We inspect the skins of ageing narrow-body jets, and two people on a lift spend whole nights pushing an eddy current probe along rivet rows. I'd like a suction-cup crawler that moves along the crown and sides of a fuselage and does the pushing. We need one machine this year, for our research hangar. Our own workshop has ordinary machine tools and will look after it, so a damaged piece must be replaceable without special tooling. Aim for about 25,000 dollars in material and bought parts.

The skin radius goes down to 1.7 m. With the machine in line with the fuselage, it should scan at least 200 mm of a row from one place, at 100 mm/s or better, and reach at least 130 mm sideways. It must be able to turn at least 10 degrees either way from one place to the next. The probe weighs about 0.1 kg and has a transmit and a receive coil, one on each side of the row. Press it on with a force we can set between 5 and 10 N. It meets raised rivet heads 10 mm across and 2 mm high, and doubler edges of 1.5 mm. We also want to turn it by hand for slanted rows. Don't scratch the skin.

One person lifts it into place, so 14 kg at most. Without hoses, keep it under 700 mm long and 350 mm high, also while it moves on, because it has to pass under the docking platforms. Computers, motor drivers and the compressor can stay on the ground. You get 24 V, and 400 litres of free air a minute at 6 bar. If the electricity goes, it has to stay on the aircraft. If the air goes, our overhead fall line catches it, so give that line somewhere to hook.

**Design reasoning**

**What the fuselage asks**

At 12.5 kg the robot weighs 123 N, and on a fuselage's side all of that is shear on the cups. A 76 mm silicone cup is rated at 108 N in shear and 196 N in pull. Three cups give 324 N. With both bridges run to the head end, the head cup takes about 58%, or 71 N. That is a factor of 1.5 against slipping where vacuum lifting asks for 2, so all seven cups must grip with 142 N. They must stay 76 mm wide, because the probe stands 6 mm from one of them; such a cup has still to be found. The model that follows has the cup of 108 N, and is not released with it.

The probe reaches 287 mm from the centreline. There the skin lies 287²/(2 × 1,700) = 24 mm below the crown. The plane of the cups has dropped about 4 mm, so the probe must reach 20 mm down and lean 10°.

**Two sets of feet**

Wheels under a vacuum skirt are the simple alternative. To hold 14 kg at a friction of 0.5, a 300 mm square skirt needs 3 kPa. A 1.5 mm doubler edge opens up to 450 mm² under a stiff rim, and some 32 l/s leaks in. A fan can keep up with that, but it stops when the electricity does. So the robot walks: one set of cups holds while the other moves.

A spine stands on three cups, which always find a curved skin: one at the head and two at the tail, 534 mm behind it and 356 mm apart. One crossing bridge would have only two feet on ball joints, and the spine would tip about the line between them. Two bridges give four feet, and their separate cross slides turn the spine.

**Travel along the spine**

Two bridges need separate drives. A 2.54 mm lead screw turns at 2,360 rpm for 100 mm/s, and each bridge would need its own beside the spine. A linear stepper motor carries both forcers on one platen and is also the guide. It runs at 150 mm/s with 45 N rated, 65 N peak. If the robot points upward, the two forcers must lift a 6.2 kg spine, 61 N against 90 N.

The scan length follows from the platen: 500 mm between the end faces, less 8 for buffers, 222 for two forcers and 15 for the buffer between them, leaves 255 mm.

**Sideways, turning and rolling**

Each bridge is a milled aluminium channel with a size 12 rail inside. A NEMA 17 stepper turns a screw of 2.54 mm lead. On a fuselage's side the hanging spine and carriages load the screws with about 85 N together. One screw gives 150 N with some 0.12 N m at half efficiency; the motor has 0.28 N m. The stroke is 152 mm.

The pivot is a bought crossed-roller ring without a motor. A spring-driven wedge locks it: 48 N / sin 10° = 276 N on a roller with a 21 mm arm, or 5.9 N m. A 2 kg bridge standing 0.1 m off centre asks 2 N m. Air opens the lock with 76 N against 63 N of spring.

Four feet on a curved skin do not lie in one plane. At a 10° heading, with the bridges 381 mm apart, the twist is 381 × 305 × sin 20° / 3,400 = 12 mm. The stabilizer's cradle therefore rolls ±3°, which gives 16 mm.

**Legs that must not peel the motor**

Each leg is a 19 mm air cylinder with 50 mm of stroke. Standing up, the robot is 297 mm high over its fittings. A 100 mm stroke would make it 397 mm.

At 6 bar a leg pushes with 171 N and draws in with 141 N. Two legs pushing fully while the spine's cups hold would put 31 N m on a forcer and take 342 N off its 801 N magnet: it would peel. So the rod sides take their air from the valves of the spine's cups. While those cups suck, a leg plants with only the difference, 30 N. One foot at 244 mm then gives 7 N m against 801 × 0.025 = 20 N m.

The hardest moment is drawing down with all cups held: 141 × (244 − 61) = 26 N m. The ring holds 33 N m. The magnet and the legs' own pull hold 27 N m, which is thin, so keepers hook under the platen with 0.3 mm of play.

If a cup slips with its leg fully out, the 7.94 mm rod sees 108 × 121 / 49 = 267 MPa, below the 340 MPa or so of normalised C45. At 142 N it sees 351 MPa, so the rods are ordered quenched and tempered, which gives some 490 MPa.

**Feet and vacuum**

Every cup has its own ejector, so one leak does not release the others. The ball joint tilts 15°, and vacuum passes through its hollow stud. Seven ejectors at 0.62 l/s and two air bearings at about 0.7 l/s take 5.7 l/s, or 344 l/min.

**A probe that follows the skin**

A glass and graphite air pot of 16 mm bore has little friction. At 0.2 to 0.65 bar it presses with 4 to 13 N. A floating joint keeps side loads off the glass, and a size 7 rail guides the stem through 23 mm down and 15 mm up. The acetal holder rocks ±12°. Its sole has a groove 11 mm wide and 2.5 mm deep for rivet heads, and edges that rise 2 mm at 20°. The platform turns by hand from 0 to 45° and is clamped by one screw.

**Making one machine**

One robot cannot pay for moulds or casting patterns. Most bodies are milled from 6061 bar, studs and sockets are turned, and the thin flat plates are laser cut. The lock's jaws are 42CrMo4 because the rollers press hard on them. The budget also keeps the steppers open loop, with home switches, and gives the legs flow controls at 70 mm/s instead of position control.

Bought parts include the linear motor, pivot rings, rails, lead screws, steppers, cylinders, ejectors, valves and cups.

**Air, leads and lost power**

One umbilical reaches a junction board and a valve manifold at the tail; a second manifold sits at the head. The twelve valves draw 8 × 2.5 + 4 × 0.7 = 23 W, about 1 A at 24 V. Hoses arch above the bridges, which leaves slack for travel, cross slide and steering together.

The cup valves are open without current. If power fails all cups suck, the locks shut, and the air bearings vent so that the magnets brake the forcers. A steel tether plate at the tail has one hole for the fall line's hook and one for the umbilical's grip.

**Assembly and service**

The forcers arrive on the platen. Tether plate, tail beam and head bracket go on first, then each bridge is built up on its forcer: cradle, ring, saddle, screw, rail, beam, drive, lock and legs. The sensor bridge also gets its platform and probe, and each bridge its feet. The manifolds, the board, the spine's feet and the hoses come last. End block and motor housing are only screwed to the beam, so both come off again.

**Check against the brief**

- Scan: met, 255 mm at up to 150 mm/s with the probe straight. With the platform turned 45° and the cross slide far in, the probe would meet the tail beam or its cup, and about 193 mm remain. That is enough: 200 mm of a row slanted by 45° takes 200 × cos 45° = 141 mm of travel, and as much of the cross slide's 152 mm.
- Sideways reach: met, 152 mm.
- Steering: met, 14.5° one way and 20° the other, with that bridge's legs out.
- Skin radius: met in line with the fuselage, 20 mm needed of 23. Off line, the outermost corner can lie out of reach, and has to be scanned from a place in line. At a 20° heading the roll suffices only up to 277 mm between bridges, a limit the controller must keep.
- Probe force: met, 4 to 13 N for the 5 to 10 N asked. Doubler edges: met by size, the sole's edges rise 2 mm for 1.5 mm. Coils: met by size, 16 mm to each side of the row. Rivet heads: the groove is deep enough but leaves only 0.5 mm on each side of a 10 mm head, so the probe must follow the row that closely; to be tested. If it can't, the groove must be wider, for which the coils leave room. Cups sealing over rivet heads and doubler edges: to be tested; if they leak, they need a softer lip.
- Turning the probe by hand: partly met, up to 45° toward the tail with the platform, and as far toward the head with the holder alone. A row slanted by 45° is scanned at 35 mm/s at most, because the cross slide runs at 25 mm/s. A steeper screw would need a brake: will 35 mm/s do? The holder rocks about one axis only, so when it is turned 45° and far out it cannot follow up to 7° of the skin's slope: missed there, and what the coils still see is to be tested. It needs a second rocking axis, which the model doesn't have; the room has to be worked out. Toward the head the holder turns on its stem once the lock nut there is loosened. The guide bracket ends 54 mm above the cups' plane; if it were 14 mm longer, a coil's plug would hit it at 45°. Fully lifted and tipped, that plug still meets the rail block by some 2 mm, which pushes the holder level: a plug shorter by at least that much must be found before release.
- No scratches: silicone and acetal touch the skin; to be tested.
- Mass: met by estimate, 12.5 kg.
- Length: met, 630 mm over the tether plate, and about 660 mm with the rear bridge turned fully at the tail end. Height: met, 297 mm.
- Supply: 24 V met; 344 l/min is an estimate to be tested.
- Holding without electricity: the grip is missed as long as the cups hold with 108 N instead of 142. The air is provided for, to be tested. If the compressor stops too, a bottle of air on the ground takes over: even at 260 l/min for the ejectors, 20 litres at 200 bar last 15 minutes, in which the robot has to be taken down. The bottle stands open during work. A regulator set to 5 bar and a check valve let it in by itself, and a second check valve keeps its air out of the compressor.
- Fall line: met by size, a hole in the tether plate, beyond the ends of the valves. An overhead line pulls mostly sideways, where an eye bolt of 75 kg keeps a quarter of its rating, and the loop of a swivel ring would strike the valves. At 2 kN, 16 times the robot's weight, half the plate's width bends with 2,000 × 22 / 267 = 165 MPa of the 210 MPa it bears. Pulled up and outward at once, its upright leg bends more, at the screw's hole, with 2,000 × 33.4 / 196 = 341 MPa: it stays bent, but breaks only at some 500 MPa, so the plate must be replaced after such a jerk. One of its two M6 screws is then drawn with 2,000 × 42.6 / 10.5 = 8.1 kN, of 11.6 kN in class 8.8. How hard your line jerks, also sideways, is to be tested.
- Repair in the workshop: met for the milled and turned pieces, and the flat plates can be sawn and milled. Hexagons in the ball studs and sockets would need a broach, and a slot in the ball would leak. So the stud has two flats on its collar, for an 8 mm spanner no more than 3 mm thick, and the socket has a screwdriver slot across its lower end. Plating, anodising and the circuit board have to be bought in.
- Budget: not costed. Bar stock, catalogue parts and open-loop drives serve it, but the linear motor, lead screws and cylinders are made to order and must be quoted before release.

Known weak spots: there is no air reservoir on the robot, so the cups let go when the umbilical's air hose fails. The lock opens with only 13 N to spare at 6 bar; seal friction and the hoses' pressure drop must be measured, and if they take more, it needs a wider cylinder. The cross slide has no brake and relies on screw friction and the motor's detent. If the 85 N turn the screws without current, the motors need brakes, which aren't in the model.

design.py (build123d, millimetres) builds the pieces and their assembly, and ends with product, the parts list, where each made piece names the folder of its shop programs. Its other words: bodies: what moves as one, the first standing still; joins: how the copies of a body hold; joints: a tree, each at 0 in the pose drawn; stops: copies that meet at the end of a range; couples: gears, screws, belts and cables; followers: pushed along until they touch; cables: drawn only; order: each copy with the way it comes from, and how far; show: about six seconds of the product at work; bends: pressed aside as the other moves; yearly: how many are made in a year; spec: the ratings, loads, sizes and flows of such a product; drives: what moves each axis; tools: tool points with their payload. Part 1 of 4:

FILE: design.py
"""X runs along the spine toward the tail, y across it (the probe is at -y), z away from the skin."""
import math
from typing import NamedTuple

from build123d import *

WAYS = {"+X": (1, 0, 0), "-X": (-1, 0, 0), "+Y": (0, 1, 0), "-Y": (0, -1, 0), "+Z": (0, 0, 1), "-Z": (0, 0, -1)}
BOTH = (-1, 1)
DRILL_POINT = 140
LEAD_IN = 0.3
PRESS, SLIP, BOND = 0.025, 0.025, 0.04  # a dowel's holes are so much under and over size; a spigot that takes retaining compound is under
SLOT_PLAY, SLOT_RUN = 0.06, 2  # of two dowels the second stands in a slot, so much wider and longer than it is thick


class Thread(NamedTuple):
    d: float
    pitch: float
    core: float  # tap drill


M2, M3, M4, M5, M6 = Thread(2, 0.4, 1.6), Thread(3, 0.5, 2.5), Thread(4, 0.7, 3.3), Thread(5, 0.8, 4.2), Thread(6, 1, 5)
M5_FINE, M8_FINE, M10_FINE, M16_FINE = Thread(5, 0.5, 4.5), Thread(8, 1, 7), Thread(10, 1, 9), Thread(16, 1, 15)
G_EIGHTH = Thread(9.728, 0.907, 8.8)  # ISO 228 G1/8
UNF_10, UNF_QUARTER = Thread(4.826, 0.794, 4.1), Thread(6.35, 0.907, 5.5)  # 10-32, 1/4-28
UNF_3_8, UNF_5_8 = Thread(9.525, 1.058, 8.5), Thread(15.875, 1.411, 14.5)  # 3/8-24, 5/8-18
CLEAR = {M2: 2.4, M3: 3.4, M4: 4.5, M5: 5.5, M6: 6.6}
SINK = {M3: 6.72, M4: 8.96}  # ISO 10642 heads


class Holes(NamedTuple):
    """Like holes, drilled from one side of a piece."""
    name: str
    face: str
    at: list  # their mouths
    size: object  # a diameter or a Thread
    depth: float  # at the full diameter
    tapped: float = 0  # depth of a thread that ends before the hole does
    through: bool = False
    reamed: bool = False
    sink: float = 0  # 90 degree countersink, across
    seat: tuple = ()  # counterbore: across, deep


def pitch_circle(d, count, start=0):
    angles = [math.radians(start + 360 * k / count) for k in range(count)]
    return [(d / 2 * math.cos(a), d / 2 * math.sin(a)) for a in angles]


# ---- Stance
HEAD_X, TAIL_X, TAIL_Y = -267, 267, 178
BRIDGE_X = {"sensor": 55, "stabilizer": -153}
NEAR_Y, LEG_SPAN = -185, 305
TRAVEL, CROSS_STROKE, PIVOT_SWING, BALL_TILT = 381, 152, 20, 15
LEG_STROKE, INDEX_SWING, ROLL_SWING = 50, (0, 45), 3  # the index slot ends before the probe's stem can meet the lock's barrel
STEER_STOP = 14.5  # toward the head, the swing at which the near leg still passes the lock's barrel
PROBE_UP, PROBE_DOWN, ROCKER_SWING = 15, 23, 12  # at the probe's longest reach a DC-9's skin lies 21 below the cups, and slopes 10 degrees
AIR_GAP = 0.03  # running gaps; the air films are about half of this

CUP_R, CUP_H, CUP_THREAD = 38, 17, 8
CUP_PROFILE = [(CUP_R, 0), (CUP_R, 1.2), (29, 5), (28, 10), (23, 11), (22, 13.5), (15, 15), (14, CUP_H), (G_EIGHTH.d / 2, CUP_H),
               (G_EIGHTH.d / 2, CUP_H - CUP_THREAD), (3, CUP_H - CUP_THREAD), (3, 6), (24, 4), (36, 0)]
BALL_Z, BALL_R, SEAT_R, FOOT_Z = 25, 6, 6.03, 33
STUD_BORE, NECK_R, COLLAR_R, COLLAR_H, COLLAR_FLATS, STUD_L = 3, 3, 4.75, 1.5, 8, 7  # a thin spanner turns the stud by its collar
M6_RELIEF, M8_RELIEF = (2.35, 2), (3.3, 2)  # radius, width
STUD_SHOULDER = FOOT_Z - BALL_Z
BALL_END = -math.sqrt(BALL_R ** 2 - 2 ** 2)
BALL_STUD_PROFILE = [(2, BALL_END), (NECK_R, math.sqrt(BALL_R ** 2 - NECK_R ** 2), -BALL_R), (NECK_R, STUD_SHOULDER - COLLAR_H),
                     (COLLAR_R, STUD_SHOULDER - COLLAR_H), (COLLAR_R, STUD_SHOULDER), (M6_RELIEF[0], STUD_SHOULDER),
                     (M6_RELIEF[0], STUD_SHOULDER + M6_RELIEF[1]), (M6.d / 2, STUD_SHOULDER + M6_RELIEF[1]),
                     (M6.d / 2, STUD_SHOULDER + STUD_L - 0.6), (M6.d / 2 - 0.6, STUD_SHOULDER + STUD_L)]
SEAL_ID, SEAL_CORD, SEAL_FLOOR = 7, 1.5, -5.7
SEAL_R = SEAL_ID / 2 + SEAL_CORD
SOCKET_BORE, SOCKET_BASE, SOCKET_TIP, SOCKET_NOSE = 5, CUP_H - BALL_Z, CUP_H - BALL_Z - 7, (7.4, -2)
G_RELIEF = (4.2, 2)
SOCKET_OUTSIDE = [(G_EIGHTH.d / 2 - 0.6, SOCKET_TIP), (G_EIGHTH.d / 2, SOCKET_TIP + 0.6), (G_EIGHTH.d / 2, SOCKET_BASE - G_RELIEF[1]),
                  (G_RELIEF[0], SOCKET_BASE - G_RELIEF[1]), (G_RELIEF[0], SOCKET_BASE), (M16_FINE.d / 2 - 0.6, SOCKET_BASE),
                  (M16_FINE.d / 2, SOCKET_BASE + 0.6), (M16_FINE.d / 2, SOCKET_NOSE[1] - 0.6), SOCKET_NOSE, (SOCKET_NOSE[0], 0)]
SOCKET_INSIDE = [(SEAT_R, 0), (SEAL_R, -math.sqrt(SEAT_R ** 2 - SEAL_R ** 2), SEAT_R), (SEAL_R, SEAL_FLOOR), (SOCKET_BORE / 2, SEAL_FLOOR)]
CAP_R, CAP_BASE, CAP_TOP, CAP_THREAD, CAP_MOUTH = 9.5, -7.5, 4.5, 6, 5.1
CAP_FLATS, SOCKET_SLOT = (17, 0.5), (1.6, 2)  # a spanner on the cap, a screwdriver in the socket's slot: wide, deep
CAP_OUTSIDE = [(CAP_R - 0.4, CAP_BASE), (CAP_R, CAP_BASE + 0.4), (CAP_R, CAP_TOP - 2), (CAP_R - 2, CAP_TOP)]
CAP_INSIDE = [(M16_FINE.core / 2, CAP_BASE), (M16_FINE.core / 2, 0), (SEAT_R, 0),
              (CAP_MOUTH, math.sqrt(SEAT_R ** 2 - CAP_MOUTH ** 2), -SEAT_R), (CAP_MOUTH, CAP_TOP)]

# ---- Ejector, valves and fittings
EJECTOR_X, EJECTOR_W, EJECTOR_T, EJECTOR_CORNER, EJECTOR_COVER = (-22, 28), 24, 15, 2, 2.5
VACUUM_SWITCH_X, VACUUM_GLAND, VACUUM_LEAD = -10, 3, 1.6  # each ejector has a vacuum switch built in
ADAPTOR_HEX, ADAPTOR_L = (8, 5.5), 13
PORT_STUD, PORT_DEPTH = 4, 5  # every M5 fitting's stud, and the thread that takes it
PILOT_D, HOSE_D, TRUNK_D = 4, 6, 8  # hoses 4 x 2.5, 6 x 4 and 8 x 5.5
BARBS = {PILOT_D: (3, 1.8), HOSE_D: (4.8, 2.5), TRUNK_D: (6.5, 4.8)}  # their barbs: across, bore
ELBOW_H, ELBOW_REACH, BARB_H, TWIN_H, TWIN_GAP = 9, 12, 10, 16, 6.4
INLET_H, INLET_AXIS, INLET_REACH, INLET_STUD, UNION_NUT = 14, 7, 19, 6, (12, 9)
VALVE_R, VALVE_L, VALVE_PITCH, VALVE_OUTLET = 11, 26, 24, 7
REGULATOR_H, REGULATOR_REACH, THROTTLE_H, NEEDLE_L = 34, 11, 18, 8  # regulators, flow controls, switches and buffers
SWITCH_L, SWITCH_GAP, BUFFER_H = 20, 1, 4

# ---- Spine: the platen of the linear stepper motor
SPINE_X, SPINE_W, SPINE_H, SPINE_Z = (-257, 285), 50, 19, 44
SPINE_TOP = SPINE_Z + SPINE_H
HEAD_SCREW_X, SPINE_SCREW_Y, SPINE_SEAT = -246, 12, 6
TETHER_Y, TETHER_Z, TETHER_T, TETHER_REACH, TETHER_HOOK, TETHER_CORNER = 12, 8.5, 8, 40, (26, 14), 8  # one hole for the fall tether, one for the umbilical's mesh grip
SPINE_HOLES = [Holes("Foot screws", "+Z", [(x, s * SPINE_SCREW_Y, SPINE_H) for x in (HEAD_SCREW_X, TAIL_X) for s in BOTH],
                     CLEAR[M5], SPINE_H, through=True, seat=(10, SPINE_SEAT)),
               Holes("Tether plate screws", "+X", [(SPINE_X[1], s * TETHER_Y, TETHER_Z) for s in BOTH], M6, 13)]
# The tether plate bears on the platen's end, and stands 0.5 clear of the tail beam under it
TETHER_SECTION = [(0.5, -TETHER_T), (0.5, 0), (0, 0), (0, SPINE_H), (TETHER_T, SPINE_H), (TETHER_T, 3), (TETHER_T + 3, 0, -3), (TETHER_REACH, 0), (TETHER_REACH, -TETHER_T)]
TETHER_PLATE_HOLES = [Holes("Platen screws", "+X", [(TETHER_T, s * TETHER_Y, TETHER_Z) for s in BOTH], CLEAR[M6], TETHER_T, through=True),
                      Holes("Hooks", "+Z", [(TETHER_HOOK[0], s * TETHER_Y, 0) for s in BOTH], TETHER_HOOK[1], TETHER_T, through=True)]
STOP_X = 250  # the manifolds' faces, which carry the buffers

# ---- Head manifold: five valves round an upright gallery (its drillings
HEAD_BLOCK = (29, SPINE_W, 50)
HEAD_BLOCK_X = -STOP_X - HEAD_BLOCK[0] / 2
HEAD_FRONT, HEAD_SIDE, HEAD_TOP = -HEAD_BLOCK[0] / 2, HEAD_BLOCK[1] / 2, HEAD_BLOCK[2]
HEAD_LOW, HEAD_HIGH, HEAD_SWITCH_Z, OUTLET_INSET = 13, 13 + VALVE_PITCH, 5.5, 4.5
HEAD_FIXING = [(-7, s * 12) for s in BOTH]
HEAD_VALVES = [((0, s * HEAD_SIDE, z), face) for s, face in ((-1, "-Y"), (1, "+Y")) for z in (HEAD_LOW, HEAD_HIGH)] + [((HEAD_FRONT, 0, HEAD_HIGH), "-X")]
HEAD_OUTLETS = [(k * VALVE_OUTLET, s * (HEAD_SIDE - OUTLET_INSET), HEAD_TOP) for s in BOTH for k in BOTH] + [(HEAD_FRONT + OUTLET_INSET, VALVE_OUTLET, HEAD_TOP)]
HEAD_BRANCH = (HEAD_FRONT + OUTLET_INSET, -8.5, HEAD_TOP)  # the front valve's second outlet
HEAD_MANIFOLD_HOLES = [
    Holes("Gallery", "+Z", [(0, 0, HEAD_TOP)], G_EIGHTH, HEAD_TOP - HEAD_LOW + 1, tapped=8),
    Holes("Upper outlets", "+Z", [HEAD_OUTLETS[k] for k in (1, 3, 4)] + [HEAD_BRANCH], M5, HEAD_TOP - HEAD_HIGH + 1.5, tapped=6),
    Holes("Lower outlets", "+Z", [HEAD_OUTLETS[k] for k in (0, 2)], M5, HEAD_TOP - HEAD_LOW + 1.5, tapped=6),
    Holes("Bracket screws", "-Z", [(x, y, 0) for x, y in HEAD_FIXING], M4, 10.5, tapped=8.5),
    *[Holes("Valve studs", face, [p for p, f in HEAD_VALVES if f == face], M5, HEAD_SIDE - 2, tapped=6) for face in ("-Y", "+Y")],
    *[Holes("Valve outlets", face, [(-VALVE_OUTLET, s * HEAD_SIDE, HEAD_LOW), (VALVE_OUTLET, s * HEAD_SIDE, HEAD_HIGH)], 2, OUTLET_INSET)
      for s, face in ((-1, "-Y"), (1, "+Y"))],
    Holes("Front valve", "-X", [(HEAD_FRONT, 0, HEAD_HIGH)], M5, -HEAD_FRONT - 2, tapped=6),
    Holes("Front valve outlets", "-X", [(HEAD_FRONT, s * VALVE_OUTLET, HEAD_HIGH) for s in BOTH], 2, OUTLET_INSET),
    Holes("Home switch relief", "-X", [(HEAD_FRONT, 0, HEAD_SWITCH_Z)], CLEAR[M5], HEAD_BLOCK[0] - 10),
    Holes("Home switch", "+X", [(-HEAD_FRONT, 0, HEAD_SWITCH_Z)], M5_FINE, 10, through=True)]

# ---- Head bracket
BRACKET_FRONT, BRACKET_STEP, BRACKET_BACK = HEAD_BLOCK_X + HEAD_FRONT - HEAD_X, SPINE_X[0] - HEAD_X, 32
BRACKET_H, BRACKET_LIP, BRACKET_PORT_Z, BRACKET_SEAT = SPINE_TOP - FOOT_Z, SPINE_Z - FOOT_Z, 16, 7
HEAD_BRACKET_HOLES = [
    Holes("Spine screws", "-Z", [(HEAD_SCREW_X - HEAD_X, s * SPINE_SCREW_Y, 0) for s in BOTH], M5, BRACKET_LIP, through=True),
    Holes("Ball stud", "-Z", [(0, 0, 0)], M6, BRACKET_PORT_Z + 3, tapped=STUD_L + 2),
    Holes("Manifold screws", "-Z", [(HEAD_BLOCK_X + x - HEAD_X, y, 0) for x, y in HEAD_FIXING], CLEAR[M4], BRACKET_H, through=True, seat=(8, BRACKET_SEAT)),
    Holes("Ejector port", "-X", [(BRACKET_FRONT, 0, BRACKET_PORT_Z)], M5, -BRACKET_FRONT - 1, tapped=6)]

# ---- Tail manifold: seven valves along a gallery (its drillings
TAIL_TOP = 58
RAIL_BLOCK_X, RAIL_BLOCK_Y, RAIL_BLOCK_H = (STOP_X - TAIL_X, 10), (-60, 108), 32
NOTCH_W, NOTCH_H = SPINE_W + 1, SPINE_TOP - TAIL_TOP + 0.3
GALLERY_X, GALLERY_Z, GALLERY_MEET, TAIL_SWITCH = -3, 19, 32, (-12, 10.3)
STATIONS = [RAIL_BLOCK_Y[0] + VALVE_PITCH * (k + 0.5) for k in range(7)]
TAIL_FIXING = [(-12.5, y) for y in (-36, 60)]
TAIL_OUTLETS = [(RAIL_BLOCK_X[1] - OUTLET_INSET, y, RAIL_BLOCK_H) for y in STATIONS]
TAIL_BRANCH = (-10, STATIONS[-1], RAIL_BLOCK_H)  # the last valve's second outlet
TAIL_MANIFOLD_HOLES = [
    *[Holes("Gallery", face, [(GALLERY_X, y, GALLERY_Z)], G_EIGHTH, abs(GALLERY_MEET - y) + 0.5, tapped=8) for face, y in zip(("-Y", "+Y"), RAIL_BLOCK_Y)],
    Holes("Outlets", "+Z", TAIL_OUTLETS + [TAIL_BRANCH], M5, RAIL_BLOCK_H - GALLERY_Z - VALVE_OUTLET + 1.5, tapped=5.5),
    Holes("Beam screws", "-Z", [(x, y, 0) for x, y in TAIL_FIXING], CLEAR[M4], RAIL_BLOCK_H, through=True),
    Holes("Valve studs", "+X", [(RAIL_BLOCK_X[1], y, GALLERY_Z) for y in STATIONS], M5, RAIL_BLOCK_X[1] - GALLERY_X - 2, tapped=6),
    Holes("Valve outlets", "+X", [(RAIL_BLOCK_X[1], y, GALLERY_Z + VALVE_OUTLET) for y in STATIONS[:-1]], 2, OUTLET_INSET),
    Holes("Branch", "+X", [(RAIL_BLOCK_X[1], STATIONS[-1], GALLERY_Z + VALVE_OUTLET)], 2, RAIL_BLOCK_X[1] - TAIL_BRANCH[0] - 1),
    Holes("Home switch relief", "+X", [(RAIL_BLOCK_X[1], *TAIL_SWITCH)], CLEAR[M5], RAIL_BLOCK_X[1] - RAIL_BLOCK_X[0] - 10),
    Holes("Home switch", "-X", [(RAIL_BLOCK_X[0], *TAIL_SWITCH)], M5_FINE, 10, through=True)]

# ---- Junction board on its plate; it splits the umbilical
BOARD_AT, BOARD_SIZE, BOARD_T, STANDOFF_H, STANDOFF_D = (279, -114), (52, 72), 1.6, 8, 4.2
DSUB_EARS, DSUB_EAR_INSET, DSUB_EAR_T, DSUB_AXIS = 63.5, 9.12, 2.5, 6.3  # IEC 60807 shell size C, 37 ways
BOARD_HOLES = [(x, s * DSUB_EARS / 2) for x in (-BOARD_SIZE[0] / 2 + 4.5, BOARD_SIZE[0] / 2 - DSUB_EAR_INSET) for s in BOTH]
BOARD_HOLE_D, BOARD_CORNER = 3.2, 2
XH_PITCH, XH_H = 2.5, 9.8  # JST XH
MOTOR_PLUGS = [(7.5, y) for y in (-21, -7, 7, 21)]
SWITCH_PLUGS = [(-21, y) for y in (-19.5, -6.5, 6.5, 19.5)]
TAIL_VALVE_PLUG, HEAD_VALVE_PLUG, VACUUM_PLUG = (0.3, 14), (0.3, -11.5), (-13.5, 0)
JUNCTION_T, JUNCTION_SIZE, JUNCTION_CORNER = 3.04, (56, 78), 4
JUNCTION_FIXING = [(7.5, BOARD_AT[1] + s * 19) for s in BOTH]
JUNCTION_HOLES = [Holes("Standoffs", "+Z", [(x, y, JUNCTION_T) for x, y in BOARD_HOLES], STANDOFF_D, JUNCTION_T, through=True)]
JUNCTION_SCREWS = [(TAIL_X + x - BOARD_AT[0], y - BOARD_AT[1]) for x, y in JUNCTION_FIXING]

# ---- Tail beam: a T section that tapers to round tips
FLANGE_T, FLANGE_HALF, FLANGE_KNEE, TIP_R = 6, 18, 62, 10
WEB_T, WEB_END, BOSS_HALF, TAIL_DEPTH, WEB_FILLET = 6, 166, 31, 22, 4
SADDLE_W, SADDLE_DEPTH = SPINE_W + 0.1, TAIL_TOP - SPINE_Z
TIP_LEAN = math.atan2(FLANGE_HALF, TAIL_Y - FLANGE_KNEE) - math.asin(TIP_R / math.hypot(FLANGE_HALF, TAIL_Y - FLANGE_KNEE))
TIP = (TIP_R * math.cos(TIP_LEAN), TAIL_Y + TIP_R * math.sin(TIP_LEAN))
TAIL_OUTLINE = [p for s in BOTH for p in [(s * FLANGE_HALF, s * FLANGE_KNEE), (s * TIP[0], s * TIP[1]), (-s * TIP[0], s * TIP[1], -TIP_R), (-s * FLANGE_HALF, s * FLANGE_KNEE)]]
BULKHEAD_AT, BULKHEAD_H = [(7.5, y) for y in (130, 142)], 7  # where the probe's leads meet the umbilical
TAIL_BEAM_HOLES = [
    Holes("Coax bulkheads", "+Z", [(x, y, 0) for x, y in BULKHEAD_AT], M5_FINE, FLANGE_T, through=True),
    Holes("Leg studs", "+Z", [(0, s * TAIL_Y, 0) for s in BOTH], M10_FINE.d + 0.2, FLANGE_T, through=True),
    Holes("Spine screws", "+Z", [(0, s * SPINE_SCREW_Y, -SADDLE_DEPTH) for s in BOTH], M5, TAIL_DEPTH - SADDLE_DEPTH, through=True),
    Holes("Manifold and plate screws", "+Z", [(x, y, 0) for x, y in TAIL_FIXING + JUNCTION_FIXING], M4, FLANGE_T, through=True)]
LEG_STUD_R, LEG_STUD_SHOULDER, LEG_STUD_L, LEG_STUD_FLATS = 6.35, TAIL_TOP - FLANGE_T - FOOT_Z, 39, (11, 7)
LEG_STUD_PROFILE = [(LEG_STUD_R - 0.4, 0), (LEG_STUD_R, 0.4), (LEG_STUD_R, LEG_STUD_SHOULDER), (M10_FINE.d / 2, LEG_STUD_SHOULDER),
                    (M10_FINE.d / 2, LEG_STUD_L - 0.6), (M10_FINE.d / 2 - 0.6, LEG_STUD_L)]
LEG_STUD_THREAD = 17
LEG_STUD_HOLES = [Holes("Ball stud", "-Z", [(0, 0, 0)], M6, 20, tapped=STUD_L + 2),
                  Holes("Ejector port", "+Z", [(0, 0, LEG_STUD_L)], M5, 20, tapped=6)]

# ---- Carriage: forcer, cradle and lock, about the pivot's axis
FORCER_X, FORCER_HALF, FORCER_TOP, FORCER_COVER = (-72, 39), 28, 78, 12
FORCER_H, FORCER_MIDDLE = FORCER_TOP - SPINE_TOP - AIR_GAP, sum(FORCER_X) / 2
GLAND_Z, GLAND_L, MOTOR_LEAD, CARRIAGE_BUFFER = -7.5, 12, 4, (12, 15)  # the buffer keeps the platform clear of the other bridge's leg plate
ROLLER_D, ROLLER_W, ROLLER_STUD, ROLLER_EAR, ROLLER_INSET = 8, 4, 4, 6, 6  # four ball bearings guide the forcer on the platen's flanks
ROLLERS = [(x, s * ((SPINE_W + ROLLER_D) / 2 + AIR_GAP), -FORCER_H) for x in (FORCER_X[0] + ROLLER_INSET, FORCER_X[1] - ROLLER_INSET) for s in BOTH]
KEEPER_X, KEEPER_L, KEEPER_H, KEEPER_T, KEEPER_LIP, KEEPER_GAP = 17, 20, 33, 4, 7, 0.3  # hooks under the platen, which bear only if the magnet lets go
KEEPER_SECTION = [(0, KEEPER_H), (KEEPER_T, KEEPER_H), (KEEPER_T, -KEEPER_GAP - KEEPER_T), (-KEEPER_LIP, -KEEPER_GAP - KEEPER_T), (-KEEPER_LIP, -KEEPER_GAP), (0, -KEEPER_GAP)]
KEEPER_SCREWS = [(s * 5.5, FORCER_TOP + GLAND_Z - SPINE_Z) for s in BOTH]
KEEPER_HOLES = [Holes("Forcer screws", "+Y", [(x, KEEPER_T, z) for x, z in KEEPER_SCREWS], CLEAR[M4], KEEPER_T, through=True)]
FORCER_ENDS, FORCER_SCREW_Y = [FORCER_MIDDLE + s * 49 for s in BOTH], 17.5
FORCER_SCREWS = [(x, s * FORCER_SCREW_Y) for x in FORCER_ENDS for s in BOTH]
TEE_AT, TEE_STEM, TEE_H, TEE_REACH, TEE_TURN = (FORCER_ENDS[1], 8.5), 7, 53, 13, -20
TEE_WAY, FLANK_PORT = TEE_STEM + 0.4, (-38, -FORCER_HALF, GLAND_Z)  # the tee feeds the air pad at the forcer's tail end, and by a hose the one at its head end
FORCER_HOLES = [Holes("Cradle screws", "+Z", [(x, y, 0) for x, y in FORCER_SCREWS], M4, 9.5),
                Holes("Air port", "+Z", [(*TEE_AT, 0)], M5, PORT_DEPTH + 1), Holes("Air port", "-Y", [FLANK_PORT], M5, PORT_DEPTH + 1),
                *[Holes("Keeper screws", face, [(KEEPER_X + x, s * FORCER_HALF, SPINE_Z + z - FORCER_TOP) for x, z in KEEPER_SCREWS], M4, 9.5)
                  for s, face in zip(BOTH, ("-Y", "+Y"))]]
CRADLE_X, CRADLE_HALF, CRADLE_FLOOR, WALL_T, WALL_H, WALL_CORNER, BEAM_HALF = (-71.5, 38.5), 28.5, 8, 4, 34, 4, 17.5


def beam_flank(swing, y):
    """The x of the beam's flank at y from the pivot, when it has swung so far that way."""
    return -(BEAM_HALF + y * math.sin(math.radians(swing))) / math.cos(math.radians(swing))


# The walls stop the beam's whole swing. A lower nose on the near wall stops it sooner, except where a notch in the beam lets it in
WALL_END, STOP_NOSE_H = beam_flank(PIVOT_SWING, CRADLE_HALF), 28
STOP_NOSE = [(WALL_END, -CRADLE_HALF), *[(beam_flank(STEER_STOP, y), -y) for y in (CRADLE_HALF, CRADLE_HALF - WALL_T)], (WALL_END, WALL_T - CRADLE_HALF)]
LOCK_X, LOCK_Z, GUIDE_ROD, GUIDE_D, GUIDE_L = -55, 95, (-65.5, 7), 8, 55  # the guide rod's height is from the lock's axis
JAW_X, JAW_Z, JAW_T, JAW_GAP, JAW_STROKE, ROD_NUT = (CRADLE_X[0], -39.55), (-8.9, 13), 10, 4, 12.5, (9.5, 3.2)
# The barrel's jaw shuts on a post. A screw in the other jaw lands on it 0.1 after both wedges bear, which takes up the play and limits the wedging
LOCK_POST, LOCK_POST_X, LOCK_POST_TOP, LOCK_SCREW_Z, LOCK_SCREW_L = (3, 12), -44, -1.5, -5, 8
LOCK_POST_Y = (LOCK_POST[0] - JAW_GAP) / 2
# Each jaw's finger crosses the other jaw, which backs it. Its tip swings a roller of the saddle home and then wedges it
# The spring's 48 N hold 6 N m without friction. Under 3.9 N m a dry finger (mu 0.3) draws with 22 N, where 6 bar leave 28; the fingers are greased.
FOLLOWER_AT, FOLLOWER_D, FOLLOWER_W, FOLLOWER_WASHER, FOLLOWER_STUD, WEDGE_ANGLE = (-20.7, 18), 6, 4, 0.7, 3.8, 10
WEDGE_AT = [at - FOLLOWER_D / 2 * part(math.radians(WEDGE_ANGLE)) for at, part in zip(FOLLOWER_AT, (math.cos, math.sin))]
FINGER_X, FINGER_TIP, FINGER_NOSE, FINGER_FILLET = (JAW_X[1] + 0.05, -31.5), (12.5, 19), 1.1, 3.2
FINGER_Z = {"barrel": (2.8, 6.9), "rod": (7.1, JAW_Z[1])}
FINGER_FACE = [(WEDGE_AT[0] - (y - WEDGE_AT[1]) * math.tan(math.radians(WEDGE_ANGLE)), y) for y in FINGER_TIP]
FINGER_OUTLINE = [(JAW_X[0], -JAW_GAP / 2 - JAW_T), (FINGER_X[1], -JAW_GAP / 2 - JAW_T), (FINGER_X[1], FINGER_TIP[0]), *FINGER_FACE,
                  (FINGER_X[0], FINGER_TIP[1]), (FINGER_X[0], -JAW_GAP / 2), (JAW_X[0], -JAW_GAP / 2)]
BARREL_D, BARREL_L, BARREL_CAP, BARREL_RINGS, LOCK_NOSE, LOCK_PORT = 14.2, 130, (15.2, 14), (104, 113), 8, 123
HOUSING_R, HOUSING_L, HOUSING_BASE, HOUSING_FRONT, HOUSING_WEB, HOUSING_FILLET = 16, 41, -21, 5, 12, 6
# The guide rod alone guides jaws and barrel. The sleeve stands 0.5 clear all round, and bears only when the barrel is knocked
BARREL_WAY, HOUSING_BORE, LOCK_SLEEVE_BORE, LOCK_SLEEVE_L = 16, 17.5, BARREL_D + 1, 16
LOCK_SLEEVE_R = (HOUSING_BORE - BOND) / 2
LOCK_SLEEVE_PROFILE = [(LOCK_SLEEVE_R - LEAD_IN, 0), (LOCK_SLEEVE_R, LEAD_IN), (LOCK_SLEEVE_R, LOCK_SLEEVE_L)]
HOUSING_FLAT = (13.8, 9)  # clears the beam at the end of its swing: from the axis, long
HOUSING_SCREWS = [(s * 10.5, -5) for s in BOTH]
RING_Z, RING_D, RING_H, RING_BORE, RING_TRACK, RING_SHOULDERS = 85, 52, 8, 10, 28, (23, 30)  # the pivot: a crossed-roller ring of size RU28
RING_SCREWS, RING_SEAT, HUB_SCREWS = pitch_circle(42, 6, 30), (6.5, 3.3), pitch_circle(16, 4, 45)
RING_POCKET, RING_FLOOR, RING_RELIEF = RING_D + 0.06, RING_Z - FORCER_TOP, 0.5
INNER_RING_HOLES = [Holes("Saddle screws", "+Z", [(x, y, RING_H) for x, y in HUB_SCREWS], M3, RING_H, through=True)]
# The stabilizer's cradle rocks on two pins, so that all four legs reach their stops on a curved skin and no twist prises a forcer
# Its 3 degrees are 16 over the legs' span; on a DC-9 the cups of bridges 208 apart lie 12 out of plane at a heading of 20 degrees.
TRUNNION, TRUNNION_CORNER, TRUNNION_SEAT, ROLL_Z, ROLL_PIN, ROLL_PIN_IN, ROLL_END_PLAY = (11, 46, 6.6), 3.5, (8, 2.3), 3.5, (3, 20), 9, 0.1
ROLL_GAP, KEEL_W, KEEL_Z, FORK_W, FORK_CORNER = 1.5, 10, 0.5, TRUNNION[1] + 1.2, 3.3
ROCKING_X = [x - s * (TRUNNION[0] / 2 + ROLL_END_PLAY) for x, s in zip(FORCER_ENDS, BOTH)]
PAD, PAD_AT, PAD_SQUEEZE = (10, 4), [(-35, s * 21) for s in BOTH], 0.2  # two rubber pads centre it, with some 2 N m at the stops
TRUNNION_HOLES = [Holes("Forcer screws", "+Z", [(0, s * FORCER_SCREW_Y, TRUNNION[2]) for s in BOTH], CLEAR[M4], TRUNNION[2], through=True, seat=TRUNNION_SEAT),
                  Holes("Air stem", "+Z", [(0, TEE_AT[1], TRUNNION[2])], TEE_WAY, TRUNNION[2], through=True),
                  Holes("Roll pin", "+X", [(TRUNNION[0] / 2, 0, ROLL_Z)], ROLL_PIN[0] + AIR_GAP, TRUNNION[0], through=True, reamed=True)]
PIVOT_AND_LOCK_HOLES = [
    Holes("Ring screws", "+Z", [(x, y, RING_FLOOR) for x, y in RING_SCREWS], M3, RING_FLOOR, through=True),
    Holes("Lock post", "+Z", [(LOCK_POST_X, LOCK_POST_Y, CRADLE_FLOOR)], LOCK_POST[0] - PRESS, CRADLE_FLOOR, through=True, reamed=True),
    Holes("Barrel way", "-Y", [(LOCK_X, -CRADLE_HALF, LOCK_Z - FORCER_TOP)], LOCK_SLEEVE_BORE + 0.3, WALL_T, through=True),
    Holes("Housing screws", "-Y", [(LOCK_X + x, -CRADLE_HALF, LOCK_Z - FORCER_TOP + z) for x, z in HOUSING_SCREWS], M3, WALL_T, through=True),
    Holes("Guide rod", "-Y", [(GUIDE_ROD[0], -CRADLE_HALF, LOCK_Z - FORCER_TOP + GUIDE_ROD[1])], GUIDE_D - PRESS, 2 * CRADLE_HALF, through=True, reamed=True),
    Holes("Key way to the lock screw", "+Y", [(LOCK_POST_X, CRADLE_HALF, LOCK_Z - FORCER_TOP + LOCK_SCREW_Z)], 4, WALL_T, through=True)]
CRADLE_HOLES = [Holes("Forcer screws", "+Z", [(x, y, CRADLE_FLOOR) for x, y in FORCER_SCREWS], CLEAR[M4], CRADLE_FLOOR, through=True, sink=SINK[M4]),
                Holes("Air stem", "+Z", [(*TEE_AT, CRADLE_FLOOR)], TEE_WAY, CRADLE_FLOOR, through=True), *PIVOT_AND_LOCK_HOLES]
ROCKING_CRADLE_HOLES = [*[Holes("Roll pin", face, [(x, 0, ROLL_Z)], ROLL_PIN[0] - PRESS, ROLL_PIN_IN + 1.5, reamed=True) for x, face in zip(ROCKING_X, ("-X", "+X"))],
                        *PIVOT_AND_LOCK_HOLES]
PAD_POCKET = (PAD[0] + 1, PAD[1] - PAD_SQUEEZE - ROLL_GAP)
BARREL_JAW_HOLES, ROD_JAW_HOLES = [
    [Holes("Guide rod", face, [(GUIDE_ROD[0], s * (JAW_GAP / 2 + JAW_T), GUIDE_ROD[1])], GUIDE_D + 0.03, JAW_T, through=True, reamed=True),
     Holes(name, face, [(LOCK_X, s * (JAW_GAP / 2 + JAW_T), 0)], size, JAW_T, through=True)]
    for s, face, name, size in ((-1, "-Y", "Cylinder nose", UNF_3_8), (1, "+Y", "Piston rod", UNF_10))]
ROD_JAW_HOLES += [Holes("Lock screw", "+Y", [(LOCK_POST_X, JAW_GAP / 2 + JAW_T, LOCK_SCREW_Z)], M3, JAW_T, through=True)]
LOCK_HOUSING_HOLES = [
    Holes("Barrel way", "-Y", [(0, -HOUSING_L, 0)], BARREL_WAY, HOUSING_L, through=True),
    *[Holes("Cradle screws", face, [(x, y, z) for x, z in HOUSING_SCREWS], CLEAR[M3], HOUSING_L / 2, through=True) for face, y in (("+Y", 0), ("-Y", -HOUSING_L))]]

SCREW_X, SCREW_Z, SCREW_D, SCREW_LEAD, JOURNAL_D, NUT_FLOAT = 6.5, 111, 6.35, 2.54, 4, 0.1
BEAM_Y, BEAM_Z, CHANNEL_X, CHANNEL_TOP = (14, 240), (-7, 17), (-13, 15), 14
BEAM_TOP, RAIL_WALL, ROOF_T = SCREW_Z + BEAM_Z[1], BEAM_HALF + CHANNEL_X[0], BEAM_Z[1] - CHANNEL_TOP
RAIL12 = dict(width=12, height=8, pitch=25, end=15, hole=M4, seat=(), block=(45.4, 27, 13), under=3, holes=(20, 20), screw=M3, deep=3.5)  # size 12 profile rail
RAIL7 = dict(width=7, height=4.8, pitch=15, end=10, hole=2.4, seat=(4.2, 2.3), block=(30.8, 17, 8), under=1.5, holes=(13, 12), screw=M2, deep=2.5)  # size 7
ROOM_Y = (28, 28 + CROSS_STROKE + RAIL12["block"][0])  # between the end block and the motor housing
RAIL_Y, RAIL_L, RAIL_HOLES, WALL_SEAT = ROOM_Y[0] + 1, 195, 8, (8, 2.3)  # its screws lie sunk in the beam's side, where a key reaches them
RAIL_SCREWS = [RAIL_Y + RAIL12["end"] + RAIL12["pitch"] * k for k in range(RAIL_HOLES)]
SMALL_DOWEL, DOWEL = (3, 6), (4, 10)
DATUM_PINS = [(y, (RAIL12["width"] + SMALL_DOWEL[0]) / 2) for y in (56, 206)]  # the rail lies against them, in line with the lead screw
ROOF_SCREW_X, NEAR_SCREW_Y, FAR_SCREW_X, FAR_SCREW_Y = (-7.5, 11), 17.5, (-2, 11), 235.5
PLATE_DOWEL_Y, PLATE_SCREW_Y, BEAM_SWITCH = 32, 42, (-5, 213)  # at home the switch looks at the rail block's steel body, clear of its plastic end cap
NEAR_SIDE_SCREWS, FAR_SIDE_SCREWS = [(24.5, 7)], [(229.5, 7), (234.5, -2)]
TONGUE_X, TONGUE_Z = (CHANNEL_X[0], CHANNEL_X[1] - 0.1), (-9, CHANNEL_TOP)  # screws draw a tongue onto the roof and the rail's wall, which locate it
# The notch lies at the cradle's nose only while the near leg stands beyond the lock's barrel; its ramps turn the beam back before that changes
STEER_NOTCH_Y, STEER_NOTCH_DEPTH, STEER_NOTCH_RAMP, STEER_NOTCH_FILLET = (146, 173), 3.5, 8, 5
STEER_NOTCH_TOP = FORCER_TOP + STOP_NOSE_H + 0.3 - SCREW_Z
STEER_NOTCH = [(-BEAM_HALF, STEER_NOTCH_Y[0] - STEER_NOTCH_RAMP), *[(STEER_NOTCH_DEPTH - BEAM_HALF, y) for y in STEER_NOTCH_Y], (-BEAM_HALF, STEER_NOTCH_Y[1] + STEER_NOTCH_RAMP)]
BEARING_D, BEARING_W, BEARING_RELIEF, JOURNAL_WAY = 13, 5, (10, 0.5), 4.6  # 624
BEARING_SEAT = BEARING_D - 0.007  # K7
# The near bearing slides in its seat (H7). A screw pushes a cup against its outer ring until the lead screw has no end play, and a nut locks it
THRUST_CUP, THRUST_ROOM, THRUST_SCREW_L = (BEARING_D - 0.1, 2), 0.5, 12
SLIDING_SEAT = (BEARING_D + 0.01, BEARING_W + THRUST_CUP[1] + THRUST_ROOM)
THRUST_CUP_PROFILE = [(THRUST_CUP[0] / 2 - LEAD_IN, 0), (THRUST_CUP[0] / 2, LEAD_IN), (THRUST_CUP[0] / 2, THRUST_CUP[1])]
BEAM_HOLES = [
    Holes("End screws", "+Z", [(x, y, BEAM_Z[1]) for y, row in ((NEAR_SCREW_Y, ROOF_SCREW_X), (FAR_SCREW_Y, FAR_SCREW_X)) for x in row], CLEAR[M4], ROOF_T, through=True),
    Holes("Plate dowel", "+Z", [(ROOF_SCREW_X[1], PLATE_DOWEL_Y, BEAM_Z[1])], SMALL_DOWEL[0] + SLIP, ROOF_T, through=True, reamed=True),
    Holes("Plate screws", "+Z", [(x, PLATE_SCREW_Y, BEAM_Z[1]) for x in ROOF_SCREW_X], M3, ROOF_T, through=True),
    Holes("Home switch", "+Z", [(*BEAM_SWITCH, BEAM_Z[1])], M5_FINE, ROOF_T, through=True),
    Holes("Rail and side screws", "-X", [(-BEAM_HALF, y, 0) for y in RAIL_SCREWS] + [(-BEAM_HALF, y, z) for y, z in NEAR_SIDE_SCREWS + FAR_SIDE_SCREWS],
          CLEAR[M4], RAIL_WALL, through=True, seat=WALL_SEAT),
    Holes("Datum pins", "-X", [(-BEAM_HALF, y, z) for y, z in DATUM_PINS], SMALL_DOWEL[0] - PRESS, RAIL_WALL, through=True, reamed=True)]
PLATE_SLOT = dict(at=(ROOF_SCREW_X[0], PLATE_DOWEL_Y, BEAM_Z[1]), d=SMALL_DOWEL[0], depth=ROOF_T, angle=0)


def tongue_holes(x0, y0, roof_x, roof_y, side):
    """What fastens a tongue in the beam, for a piece whose origin lies at x0, y0."""
    return [Holes("Roof screws", "+Z", [(x - x0, roof_y - y0, CHANNEL_TOP) for x in roof_x], M4, 12, tapped=10.5),
            Holes("Side screws", "-X", [(TONGUE_X[0] - x0, y - y0, z) for y, z in side], M4, 12.5, tapped=11)]


END_BLOCK_L, END_BOSS_R, END_BOSS_FILLET = ROOM_Y[0] - BEAM_Y[0], TONGUE_X[1] - SCREW_X, 6  # it hangs below the beam only round its bearing, and so clears the lock's barrel
END_BLOCK_HOLES = [Holes("Thrust screw", "-Y", [(SCREW_X, -END_BLOCK_L, 0)], M5, END_BLOCK_L - SLIDING_SEAT[1], through=True),
                   *tongue_holes(0, ROOM_Y[0], ROOF_SCREW_X, NEAR_SCREW_Y, NEAR_SIDE_SCREWS)]
MOTOR_Y, MOTOR_SIDE, MOTOR_L, MOTOR_HOLES, MOTOR_PILOT, MOTOR_SHAFT = 260, 42, 32, 31, (22, 2), (5, 9.5)  # NEMA 17
MOTOR_SCREWS = [(i * MOTOR_HOLES / 2, j * MOTOR_HOLES / 2) for i in BOTH for j in BOTH]
MOUNT_HALF, MOUNT_L, MOUNT_SEAT, COUPLING_ROOM = 21.2, MOTOR_Y - BEAM_Y[1], 7.5, (MOTOR_PILOT[0] + 0.06, 17.5)
REBATE_R = 3.5  # a rebate in the tongue lets a motor screw pass
REBATE_AT = MOTOR_HOLES / 2 - REBATE_R
COUPLING_D, COUPLING_Y, SET_SCREW_L = 14, (-16.5, -2.5), 5
SET_SCREWS = [(-13.5, JOURNAL_D / 2 - 0.4), (-5.5, MOTOR_SHAFT[0] / 2 - 0.5)]  # along the axis, and the shaft's flat
STRAP_SCREWS = [(i * 8.5, j * 5.5 - MOUNT_L / 2) for i in BOTH for j in BOTH]
STRAP_DOWELS = [(0, j * 5.5 - MOUNT_L / 2) for j in BOTH]
MOTOR_HOUSING_HOLES = [
    Holes("Journal way", "-Y", [(0, ROOM_Y[1] - MOTOR_Y, 0)], JOURNAL_WAY, MOTOR_Y - ROOM_Y[1] - COUPLING_ROOM[1], through=True),
    Holes("Motor screws", "-Y", [(x, -MOUNT_L, z) for x, z in MOTOR_SCREWS], CLEAR[M3], MOUNT_L, through=True, seat=(6.2, MOUNT_SEAT)),
    *tongue_holes(SCREW_X, MOTOR_Y, FAR_SCREW_X, FAR_SCREW_Y, FAR_SIDE_SCREWS),
    Holes("Leg bracket screws", "+Z", [(x, y, MOUNT_HALF) for x, y in STRAP_SCREWS], M4, 9.7, tapped=8.2),
    Holes("Leg bracket dowel", "+Z", [(*STRAP_DOWELS[1], MOUNT_HALF)], DOWEL[0] + SLIP, 6.5, reamed=True),
    Holes("Key way to the coupling", "-Z", [(0, sum(COUPLING_Y) / 2, -MOUNT_HALF)], 12, MOUNT_HALF - COUPLING_ROOM[0] / 2 + 2.5)]
STRAP_SLOT = dict(at=(*STRAP_DOWELS[0], MOUNT_HALF), d=DOWEL[0], depth=6, angle=90)

# ---- Pivot saddle: z from the top of the crossed-roller ring; the rail block stands on its disc
DISC_Z, DISC_R, DISC_X, DISC_HALF = RING_Z + RING_H, 33.5, 20, 26
SADDLE_AXIS = SCREW_Z - DISC_Z
DISC_TOP, SADDLE_SPIGOT, HUB_GRIP = SADDLE_AXIS - RAIL12["block"][1] / 2, (RING_BORE - 0.04, 4), 2.5
BLOCK_Y = -10  # the rail block stands off the axis, so that the near ejector clears the spine at the end of the stroke
UPRIGHT_X, UPRIGHT_Y, UPRIGHT_TOP = (CHANNEL_X[0] + RAIL12["block"][2], 13), (-25, 10), SADDLE_AXIS + CHANNEL_TOP - 0.5
NUT_THREAD, NUT_HEAD = 12, (11, 3)
FOLLOWER_BOSS = (7, 4.2)  # lifts one roller to the upper finger
FOLLOWERS = [(FOLLOWER_AT[0], s * FOLLOWER_AT[1], DISC_TOP + rise) for s, rise in zip(BOTH, (FOLLOWER_BOSS[1], 0))]
BLOCK_SCREWS = [(BLOCK_Y + i * RAIL12["holes"][0] / 2, j * RAIL12["holes"][1] / 2) for i in BOTH for j in BOTH]
SADDLE_HOLES = [
    *[Holes("Ring screws", "+Z", [(x, y, top) for x, y in HUB_SCREWS if s * x > 0], CLEAR[M3], top, through=True, seat=(6, top - HUB_GRIP))
      for s, top in zip(BOTH, (DISC_TOP, UPRIGHT_TOP))],
    *[Holes("Lock roller", "+Z", [place], M3, place[2], through=True) for place in FOLLOWERS],
    Holes("Block screws", "+X", [(UPRIGHT_X[1], y, SADDLE_AXIS + z) for y, z in BLOCK_SCREWS], CLEAR[M3], UPRIGHT_X[1] - UPRIGHT_X[0], through=True),
    Holes("Lead screw way", "-Y", [(SCREW_X, UPRIGHT_Y[0], SADDLE_AXIS)], 7.5, UPRIGHT_Y[1] - UPRIGHT_Y[0], through=True),
    Holes("Nut", "-Y", [(SCREW_X, UPRIGHT_Y[0], SADDLE_AXIS)], M10_FINE, NUT_THREAD + 3, tapped=NUT_THREAD + 1.5)]

# ---- Legs
PLATE_R, PLATE_T, PLATE_TONGUE, PLATE_FILLET, NOSE_NUT = 33, 5, 48, 4, (23.8, 6)  # the nut lets the near cylinder be turned until its port lies right
CYLINDER_Z = BEAM_TOP + PLATE_T
INDEX_R = 25
LEG_PLATE_HOLES = [
    Holes("Cylinder nose", "+Z", [(0, 0, PLATE_T)], 16, PLATE_T, through=True),
    *[Holes("Beam screws", "+Z", [(x, y, PLATE_T) for x in ROOF_SCREW_X], CLEAR[size], PLATE_T, through=True, sink=SINK[size])
      for y, size in ((NEAR_SCREW_Y, M4), (PLATE_SCREW_Y, M3))],
    Holes("Beam dowels", "+Z", [(x, PLATE_DOWEL_Y, PLATE_T) for x in ROOF_SCREW_X], SMALL_DOWEL[0] - PRESS, PLATE_T, through=True, reamed=True),
    Holes("Index screw", "+Z", [(0, -INDEX_R, PLATE_T)], M4, PLATE_T, through=True)]
STRAP_T, LEG_BLOCK_Y, LEG_BLOCK_UNDER, FAR_LEG = 5, (MOTOR_L + 0.5, 58), 20, (-SCREW_X, LEG_SPAN - MOTOR_Y)
STRAP_TOP, HEAD_D = MOUNT_HALF + STRAP_T, 21
LEG_BRACKET_HOLES = [
    Holes("Cylinder nose", "+Z", [(*FAR_LEG, STRAP_TOP)], UNF_5_8, STRAP_TOP + LEG_BLOCK_UNDER, tapped=22, through=True, seat=(HEAD_D + 0.5, SCREW_Z + STRAP_TOP - CYLINDER_Z)),
    Holes("Housing screws", "+Z", [(x, y, STRAP_TOP) for x, y in STRAP_SCREWS], CLEAR[M4], STRAP_T, through=True),
    Holes("Housing dowels", "+Z", [(x, y, STRAP_TOP) for x, y in STRAP_DOWELS], DOWEL[0] - PRESS, STRAP_T, through=True, reamed=True)]
LEG_NOSE, LEG_BARREL_D, LEG_BORE, LEG_L, LEG_PORT_Z = 11.5, 20.6, 19.05, 121, 12.5
# On a fuselage's side a leg carries 68 N at 120 from the nose: 165 MPa in the rod. A stop tube keeps the piston away from the bush
# So the two rub with 48 to 66 N (mu 0.15); seals and the overturning load add 26, against 141 N of pull.
LEG_ROD, PISTON = 7.94, (63, 79)
# The coupler is a sleeve over the plain rod, which bends there with 152 MPa when the cup slips at 108 N; the thread below only holds it on
FOOT_SIDE, FOOT_H, COUPLER_R, COUPLER_L, COUPLER_HEX, COUPLER_SOCKET, ROD_THREAD = 13, 32, 5.25, 29, (10, 4, 11.5), (LEG_ROD + 0.02, 12), 8
FOOT_HOLES = [Holes("Ball stud", "-Z", [(0, 0, 0)], M6, FOOT_H, tapped=STUD_L + 2, through=True),
              Holes("Coupler", "+Z", [(0, 0, FOOT_H)], M8_FINE, STUD_L + 4, tapped=STUD_L + 2),
              Holes("Ejector port", "-X", [(-FOOT_SIDE / 2, 0, FOOT_H / 2)], M5, FOOT_SIDE / 2 + 0.3, tapped=PORT_DEPTH + 0.2)]
COUPLER_PROFILE = [(M8_FINE.d / 2 - 0.6, -STUD_L), (M8_FINE.d / 2, 0.6 - STUD_L), (M8_FINE.d / 2, -M8_RELIEF[1]), (M8_RELIEF[0], -M8_RELIEF[1]), (M8_RELIEF[0], 0),
                   (COUPLER_R, 0), (COUPLER_R, COUPLER_L - COUPLER_HEX[1]), (COUPLER_HEX[2] / 2, COUPLER_L - COUPLER_HEX[1] + 0.5), (COUPLER_HEX[2] / 2, COUPLER_L)]
COUPLER_HOLES = [Holes("Piston rod", "+Z", [(0, 0, COUPLER_L)], UNF_QUARTER, COUPLER_SOCKET[1] + ROD_THREAD + 3.5, tapped=COUPLER_SOCKET[1] + ROD_THREAD + 1.5, seat=COUPLER_SOCKET)]
ROD_SHOULDER = FOOT_Z + FOOT_H + COUPLER_L - COUPLER_SOCKET[1] - CYLINDER_Z
TIE_Z, TIE_W, TIE_T = [(203, 220), (203, 220), (183, 199), (203, 220)], 2.5, 0.9
BUNDLE_D = (26.2, 21.4, 9.8, 16.4)  # at the tail, at the head, over a bridge and from tail to head

# ---- Sensor platform and probe, about the near leg's axis
PLATFORM_R, PLATFORM_T, PLATFORM_CHORD, PLATFORM_BOSS, PROBE_Y, PROBE_WAY = 89, 3.42, 3, 18, -74, 22
PLATFORM_TOP = CYLINDER_Z + PLATFORM_T
HUB_R, HUB_SEAT, HUB_BORE, HUB_H, HUB_WINDOW = 12.3, 23, HEAD_D + 0.06, 33, (3.5, 10)
SPIGOT_R = (HUB_SEAT - BOND) / 2
HUB_PROFILE = [(SPIGOT_R - LEAD_IN, 0), (SPIGOT_R, LEAD_IN), (SPIGOT_R, PLATFORM_T), (HUB_R, PLATFORM_T), (HUB_R, HUB_H - LEAD_IN), (HUB_R - LEAD_IN, HUB_H)]
POT_TOP, POT_D, POT_L, POT_BORE, POT_ROD, POT_PORT_X, SLEEVE = 228, 21, 67, 16, 4, 6.5, (20.5, 22.6, 44)

POT_SCREWS, POT_SCREW_Z, POT_SCREW_HEAD = (-90, -160), 8, (3, 0.6)  # the two screws of its lower cap stand through the sleeve: their ways, and their height
POST_W, POST_T, POST_Y, POST_H, POST_SCREW_X = 25, 5, -56, POT_TOP - PLATFORM_TOP, 7.5
POT_PLATE_T, UPRIGHT_TIE_Z, COAX_D = 3.04, (177, 222), 2
POT_UPRIGHT_HOLES = [Holes("End screws", face, [(s * POST_SCREW_X, 0, z) for s in BOTH], M3, 9.5, tapped=7.5) for face, z in (("+Z", POST_H), ("-Z", 0))]
POT_PLATE_BACK, COAX_NOTCH = POST_Y + 4.5 - PROBE_Y, (3.5, 4)  # the notch for the probe's leads: half its width, its radius
POT_PLATE_OUTLINE = [(-POST_W / 2, POT_PLATE_BACK), (-POST_W / 2, 0), (0, -POST_W / 2, -POST_W / 2), (POST_W / 2, 0, -POST_W / 2), (POST_W / 2, POT_PLATE_BACK),
                     (COAX_NOTCH[0], POT_PLATE_BACK), (-COAX_NOTCH[0], POT_PLATE_BACK, COAX_NOTCH[1])]
POT_PLATE_HOLES = [Holes("Air pot", "+Z", [(0, 0, POT_PLATE_T)], M10_FINE, POT_PLATE_T, through=True),
                   Holes("Upright screws", "+Z", [(s * POST_SCREW_X, POST_Y - PROBE_Y, POT_PLATE_T) for s in BOTH], CLEAR[M3], POT_PLATE_T, through=True)]
STEM_SIDE, STEM_Z, STEM_L, PROBE_RAIL_Z, PROBE_RAIL_L = 8, 32, 76, 34, 70
PROBE_BLOCK_Z = PROBE_RAIL_Z + (PROBE_RAIL_L + PROBE_UP - PROBE_DOWN) / 2
JOINT_D, JOINT_L, JOINT_STUD = 9.5, 12, 5.5  # the floating joint, which keeps side loads off the air pot's glass
POT_ROD_END = STEM_Z + STEM_L + JOINT_L - JOINT_STUD - POT_TOP
PROBE_RAIL_SCREWS = [PROBE_RAIL_Z + RAIL7["end"] + RAIL7["pitch"] * k for k in (0, 3)]
STEM_HOLES = [Holes("Floating joint", "+Z", [(0, 0, STEM_L)], M4, 8.3, tapped=7), Holes("Probe link", "-Z", [(0, 0, 0)], M5, 9, tapped=7.5),
              Holes("Rail screws", "+X", [(STEM_SIDE / 2, 0, z - STEM_Z) for z in PROBE_RAIL_SCREWS], M2, STEM_SIDE, through=True)]
HANGER_X = STEM_SIDE / 2 + RAIL7["block"][2]
HANGER_T, HANGER_HALF, HANGER_L, HANGER_HEAD = 4, 11, 79, (38, 15)  # it ends above the coils' plugs, so that the holder can turn on its stem
HANGER_SCREWS = [(21, 5), (32, 1)]
PROBE_BLOCK_SCREWS = [(i * RAIL7["holes"][1] / 2, PROBE_BLOCK_Z + j * RAIL7["holes"][0] / 2) for i in BOTH for j in BOTH]
GUIDE_BRACKET_HOLES = [Holes("Platform screws", "+Z", [(x, y, 0) for x, y in HANGER_SCREWS], M3, 10, tapped=8),
                       Holes("Block screws", "+X", [(HANGER_X + HANGER_T, y, z - CYLINDER_Z) for y, z in PROBE_BLOCK_SCREWS], CLEAR[M2], HANGER_T, through=True)]
PLATFORM_HOLES = [Holes("Hub", "+Z", [(0, 0, PLATFORM_T)], HUB_SEAT, PLATFORM_T, through=True, reamed=True),
                  Holes("Upright screws", "+Z", [(s * POST_SCREW_X, POST_Y, PLATFORM_T) for s in BOTH], CLEAR[M3], PLATFORM_T, through=True),
                  Holes("Guide bracket screws", "+Z", [(x, PROBE_Y + y, PLATFORM_T) for x, y in HANGER_SCREWS], CLEAR[M3], PLATFORM_T, through=True, sink=SINK[M3])]
HOLDER, ROCKER_Z, ROCKER_PIN, ROCKER_HEAD, COIL_Y = (25, 60, 12), 8, (3, 25), (7, 2, 0.3), 16
RIVET_RELIEF, SOLE_RISE, SOLE_ANGLE = (11, 2.5), 2, 20  # the sole passes over round rivet heads, and climbs a doubler's edge
SOLE_RUN = SOLE_RISE / math.tan(math.radians(SOLE_ANGLE))
SLIT_W, PINCH_AT, PINCH_SEAT, PINCH_NOTCH = 1, (27.2, 9), 9, (25.1, 6.2, 1.6)  # a screw across a slit locks each coil; its head's notch: wall, floor, radius
LINK_R, LINK_END, LINK_SHOULDER, LINK_L = 3, -3, 18, 30
LINK_PROFILE = [(LINK_R - 0.6, LINK_END), (LINK_R, LINK_END + 0.6), (LINK_R, LINK_SHOULDER), (M5.d / 2, LINK_SHOULDER), (M5.d / 2, LINK_L - 0.5), (M5.d / 2 - 0.5, LINK_L)]
LINK_THREAD = 10
LINK_HOLES = [Holes("Rocker pin", "+X", [(LINK_R, 0, 0)], ROCKER_PIN[0] - PRESS, 2 * LINK_R, through=True, reamed=True)]
LINK_POCKET, LINK_POCKET_R = (2 * LINK_R + 0.1, 7.9, 7.8), 2
HOLDER_HOLES = [Holes("Coils", "+Z", [(0, s * COIL_Y, HOLDER[2]) for s in BOTH], M8_FINE, HOLDER[2], through=True),
                Holes("Rocker pin", "+X", [(HOLDER[0] / 2, 0, ROCKER_Z)], ROCKER_PIN[0] + 0.1, HOLDER[0], through=True),
                Holes("Pinch threads", "-X", [(-HOLDER[0] / 2, s * PINCH_AT[0], PINCH_AT[1]) for s in BOTH], M2, (HOLDER[0] - SLIT_W) / 2, through=True),
                Holes("Pinch screws", "+X", [(PINCH_SEAT, s * PINCH_AT[0], PINCH_AT[1]) for s in BOTH], CLEAR[M2], PINCH_SEAT - SLIT_W / 2, through=True)]
COIL_Z, COIL_L, COAX_PLUG_L, HOLDER_CORNER = 0.3, 17, 16, 1.5


# ---- Features that many pieces share

def outline(points, plane=Plane.XY):
    """A closed sketch through points; a third number is the radius of the arc that arrives there (clockwise if positive)."""
    with BuildSketch(plane) as sketch:
        with BuildLine():
            for a, b in zip(points, points[1:] + points[:1]):
                RadiusArc(a[:2], b[:2], b[2]) if len(b) > 2 else Line(a[:2], b[:2])
        make_face()
    return sketch.sketch


def turn(points, bore=0.0, mode=Mode.ADD):
    """Revolves a run of (radius, z) about z, closed along the bore."""
    ends = [(bore / 2, p[1]) for p in (points[-1], points[0]) if p[0] != bore / 2]
    revolve(outline(points + ends, Plane.XZ), Axis.Z, mode=mode)


def span(size):
    return size if isinstance(size, tuple) else (-size / 2, size / 2)


def bar(x, y, z, mode=Mode.ADD):
    """A box; each way is (from, to), or a size about the origin."""
    x, y, z = span(x), span(y), span(z)
    with Locations((sum(x) / 2, sum(y) / 2, sum(z) / 2)):
        Box(abs(x[1] - x[0]), abs(y[1] - y[0]), abs(z[1] - z[0]), mode=mode)


def on(point, face="+Z", x=None):
    """A place whose z stands out of a face."""
    return Plane(point, x_dir=WAYS.get(x, x), z_dir=WAYS[face]).location


def rod(d, length, at=(0, 0, 0), way="+Z", mode=Mode.ADD):
    with Locations(on(at, way)):
        Cylinder(d / 2, length, align=(Align.CENTER, Align.CENTER, Align.MIN), mode=mode)


def bore(d, depth, at=(0, 0, 0), way="+Z"):
    rod(d, depth, at, way, Mode.SUBTRACT)


def hexagon(flats, z0, z1, mode=Mode.ADD):
    corners = [(flats / math.sqrt(3) * math.cos(k * math.pi / 3), flats / math.sqrt(3) * math.sin(k * math.pi / 3)) for k in range(6)]
    extrude(outline(corners, Plane.XY.offset(z0)), z1 - z0, mode=mode)
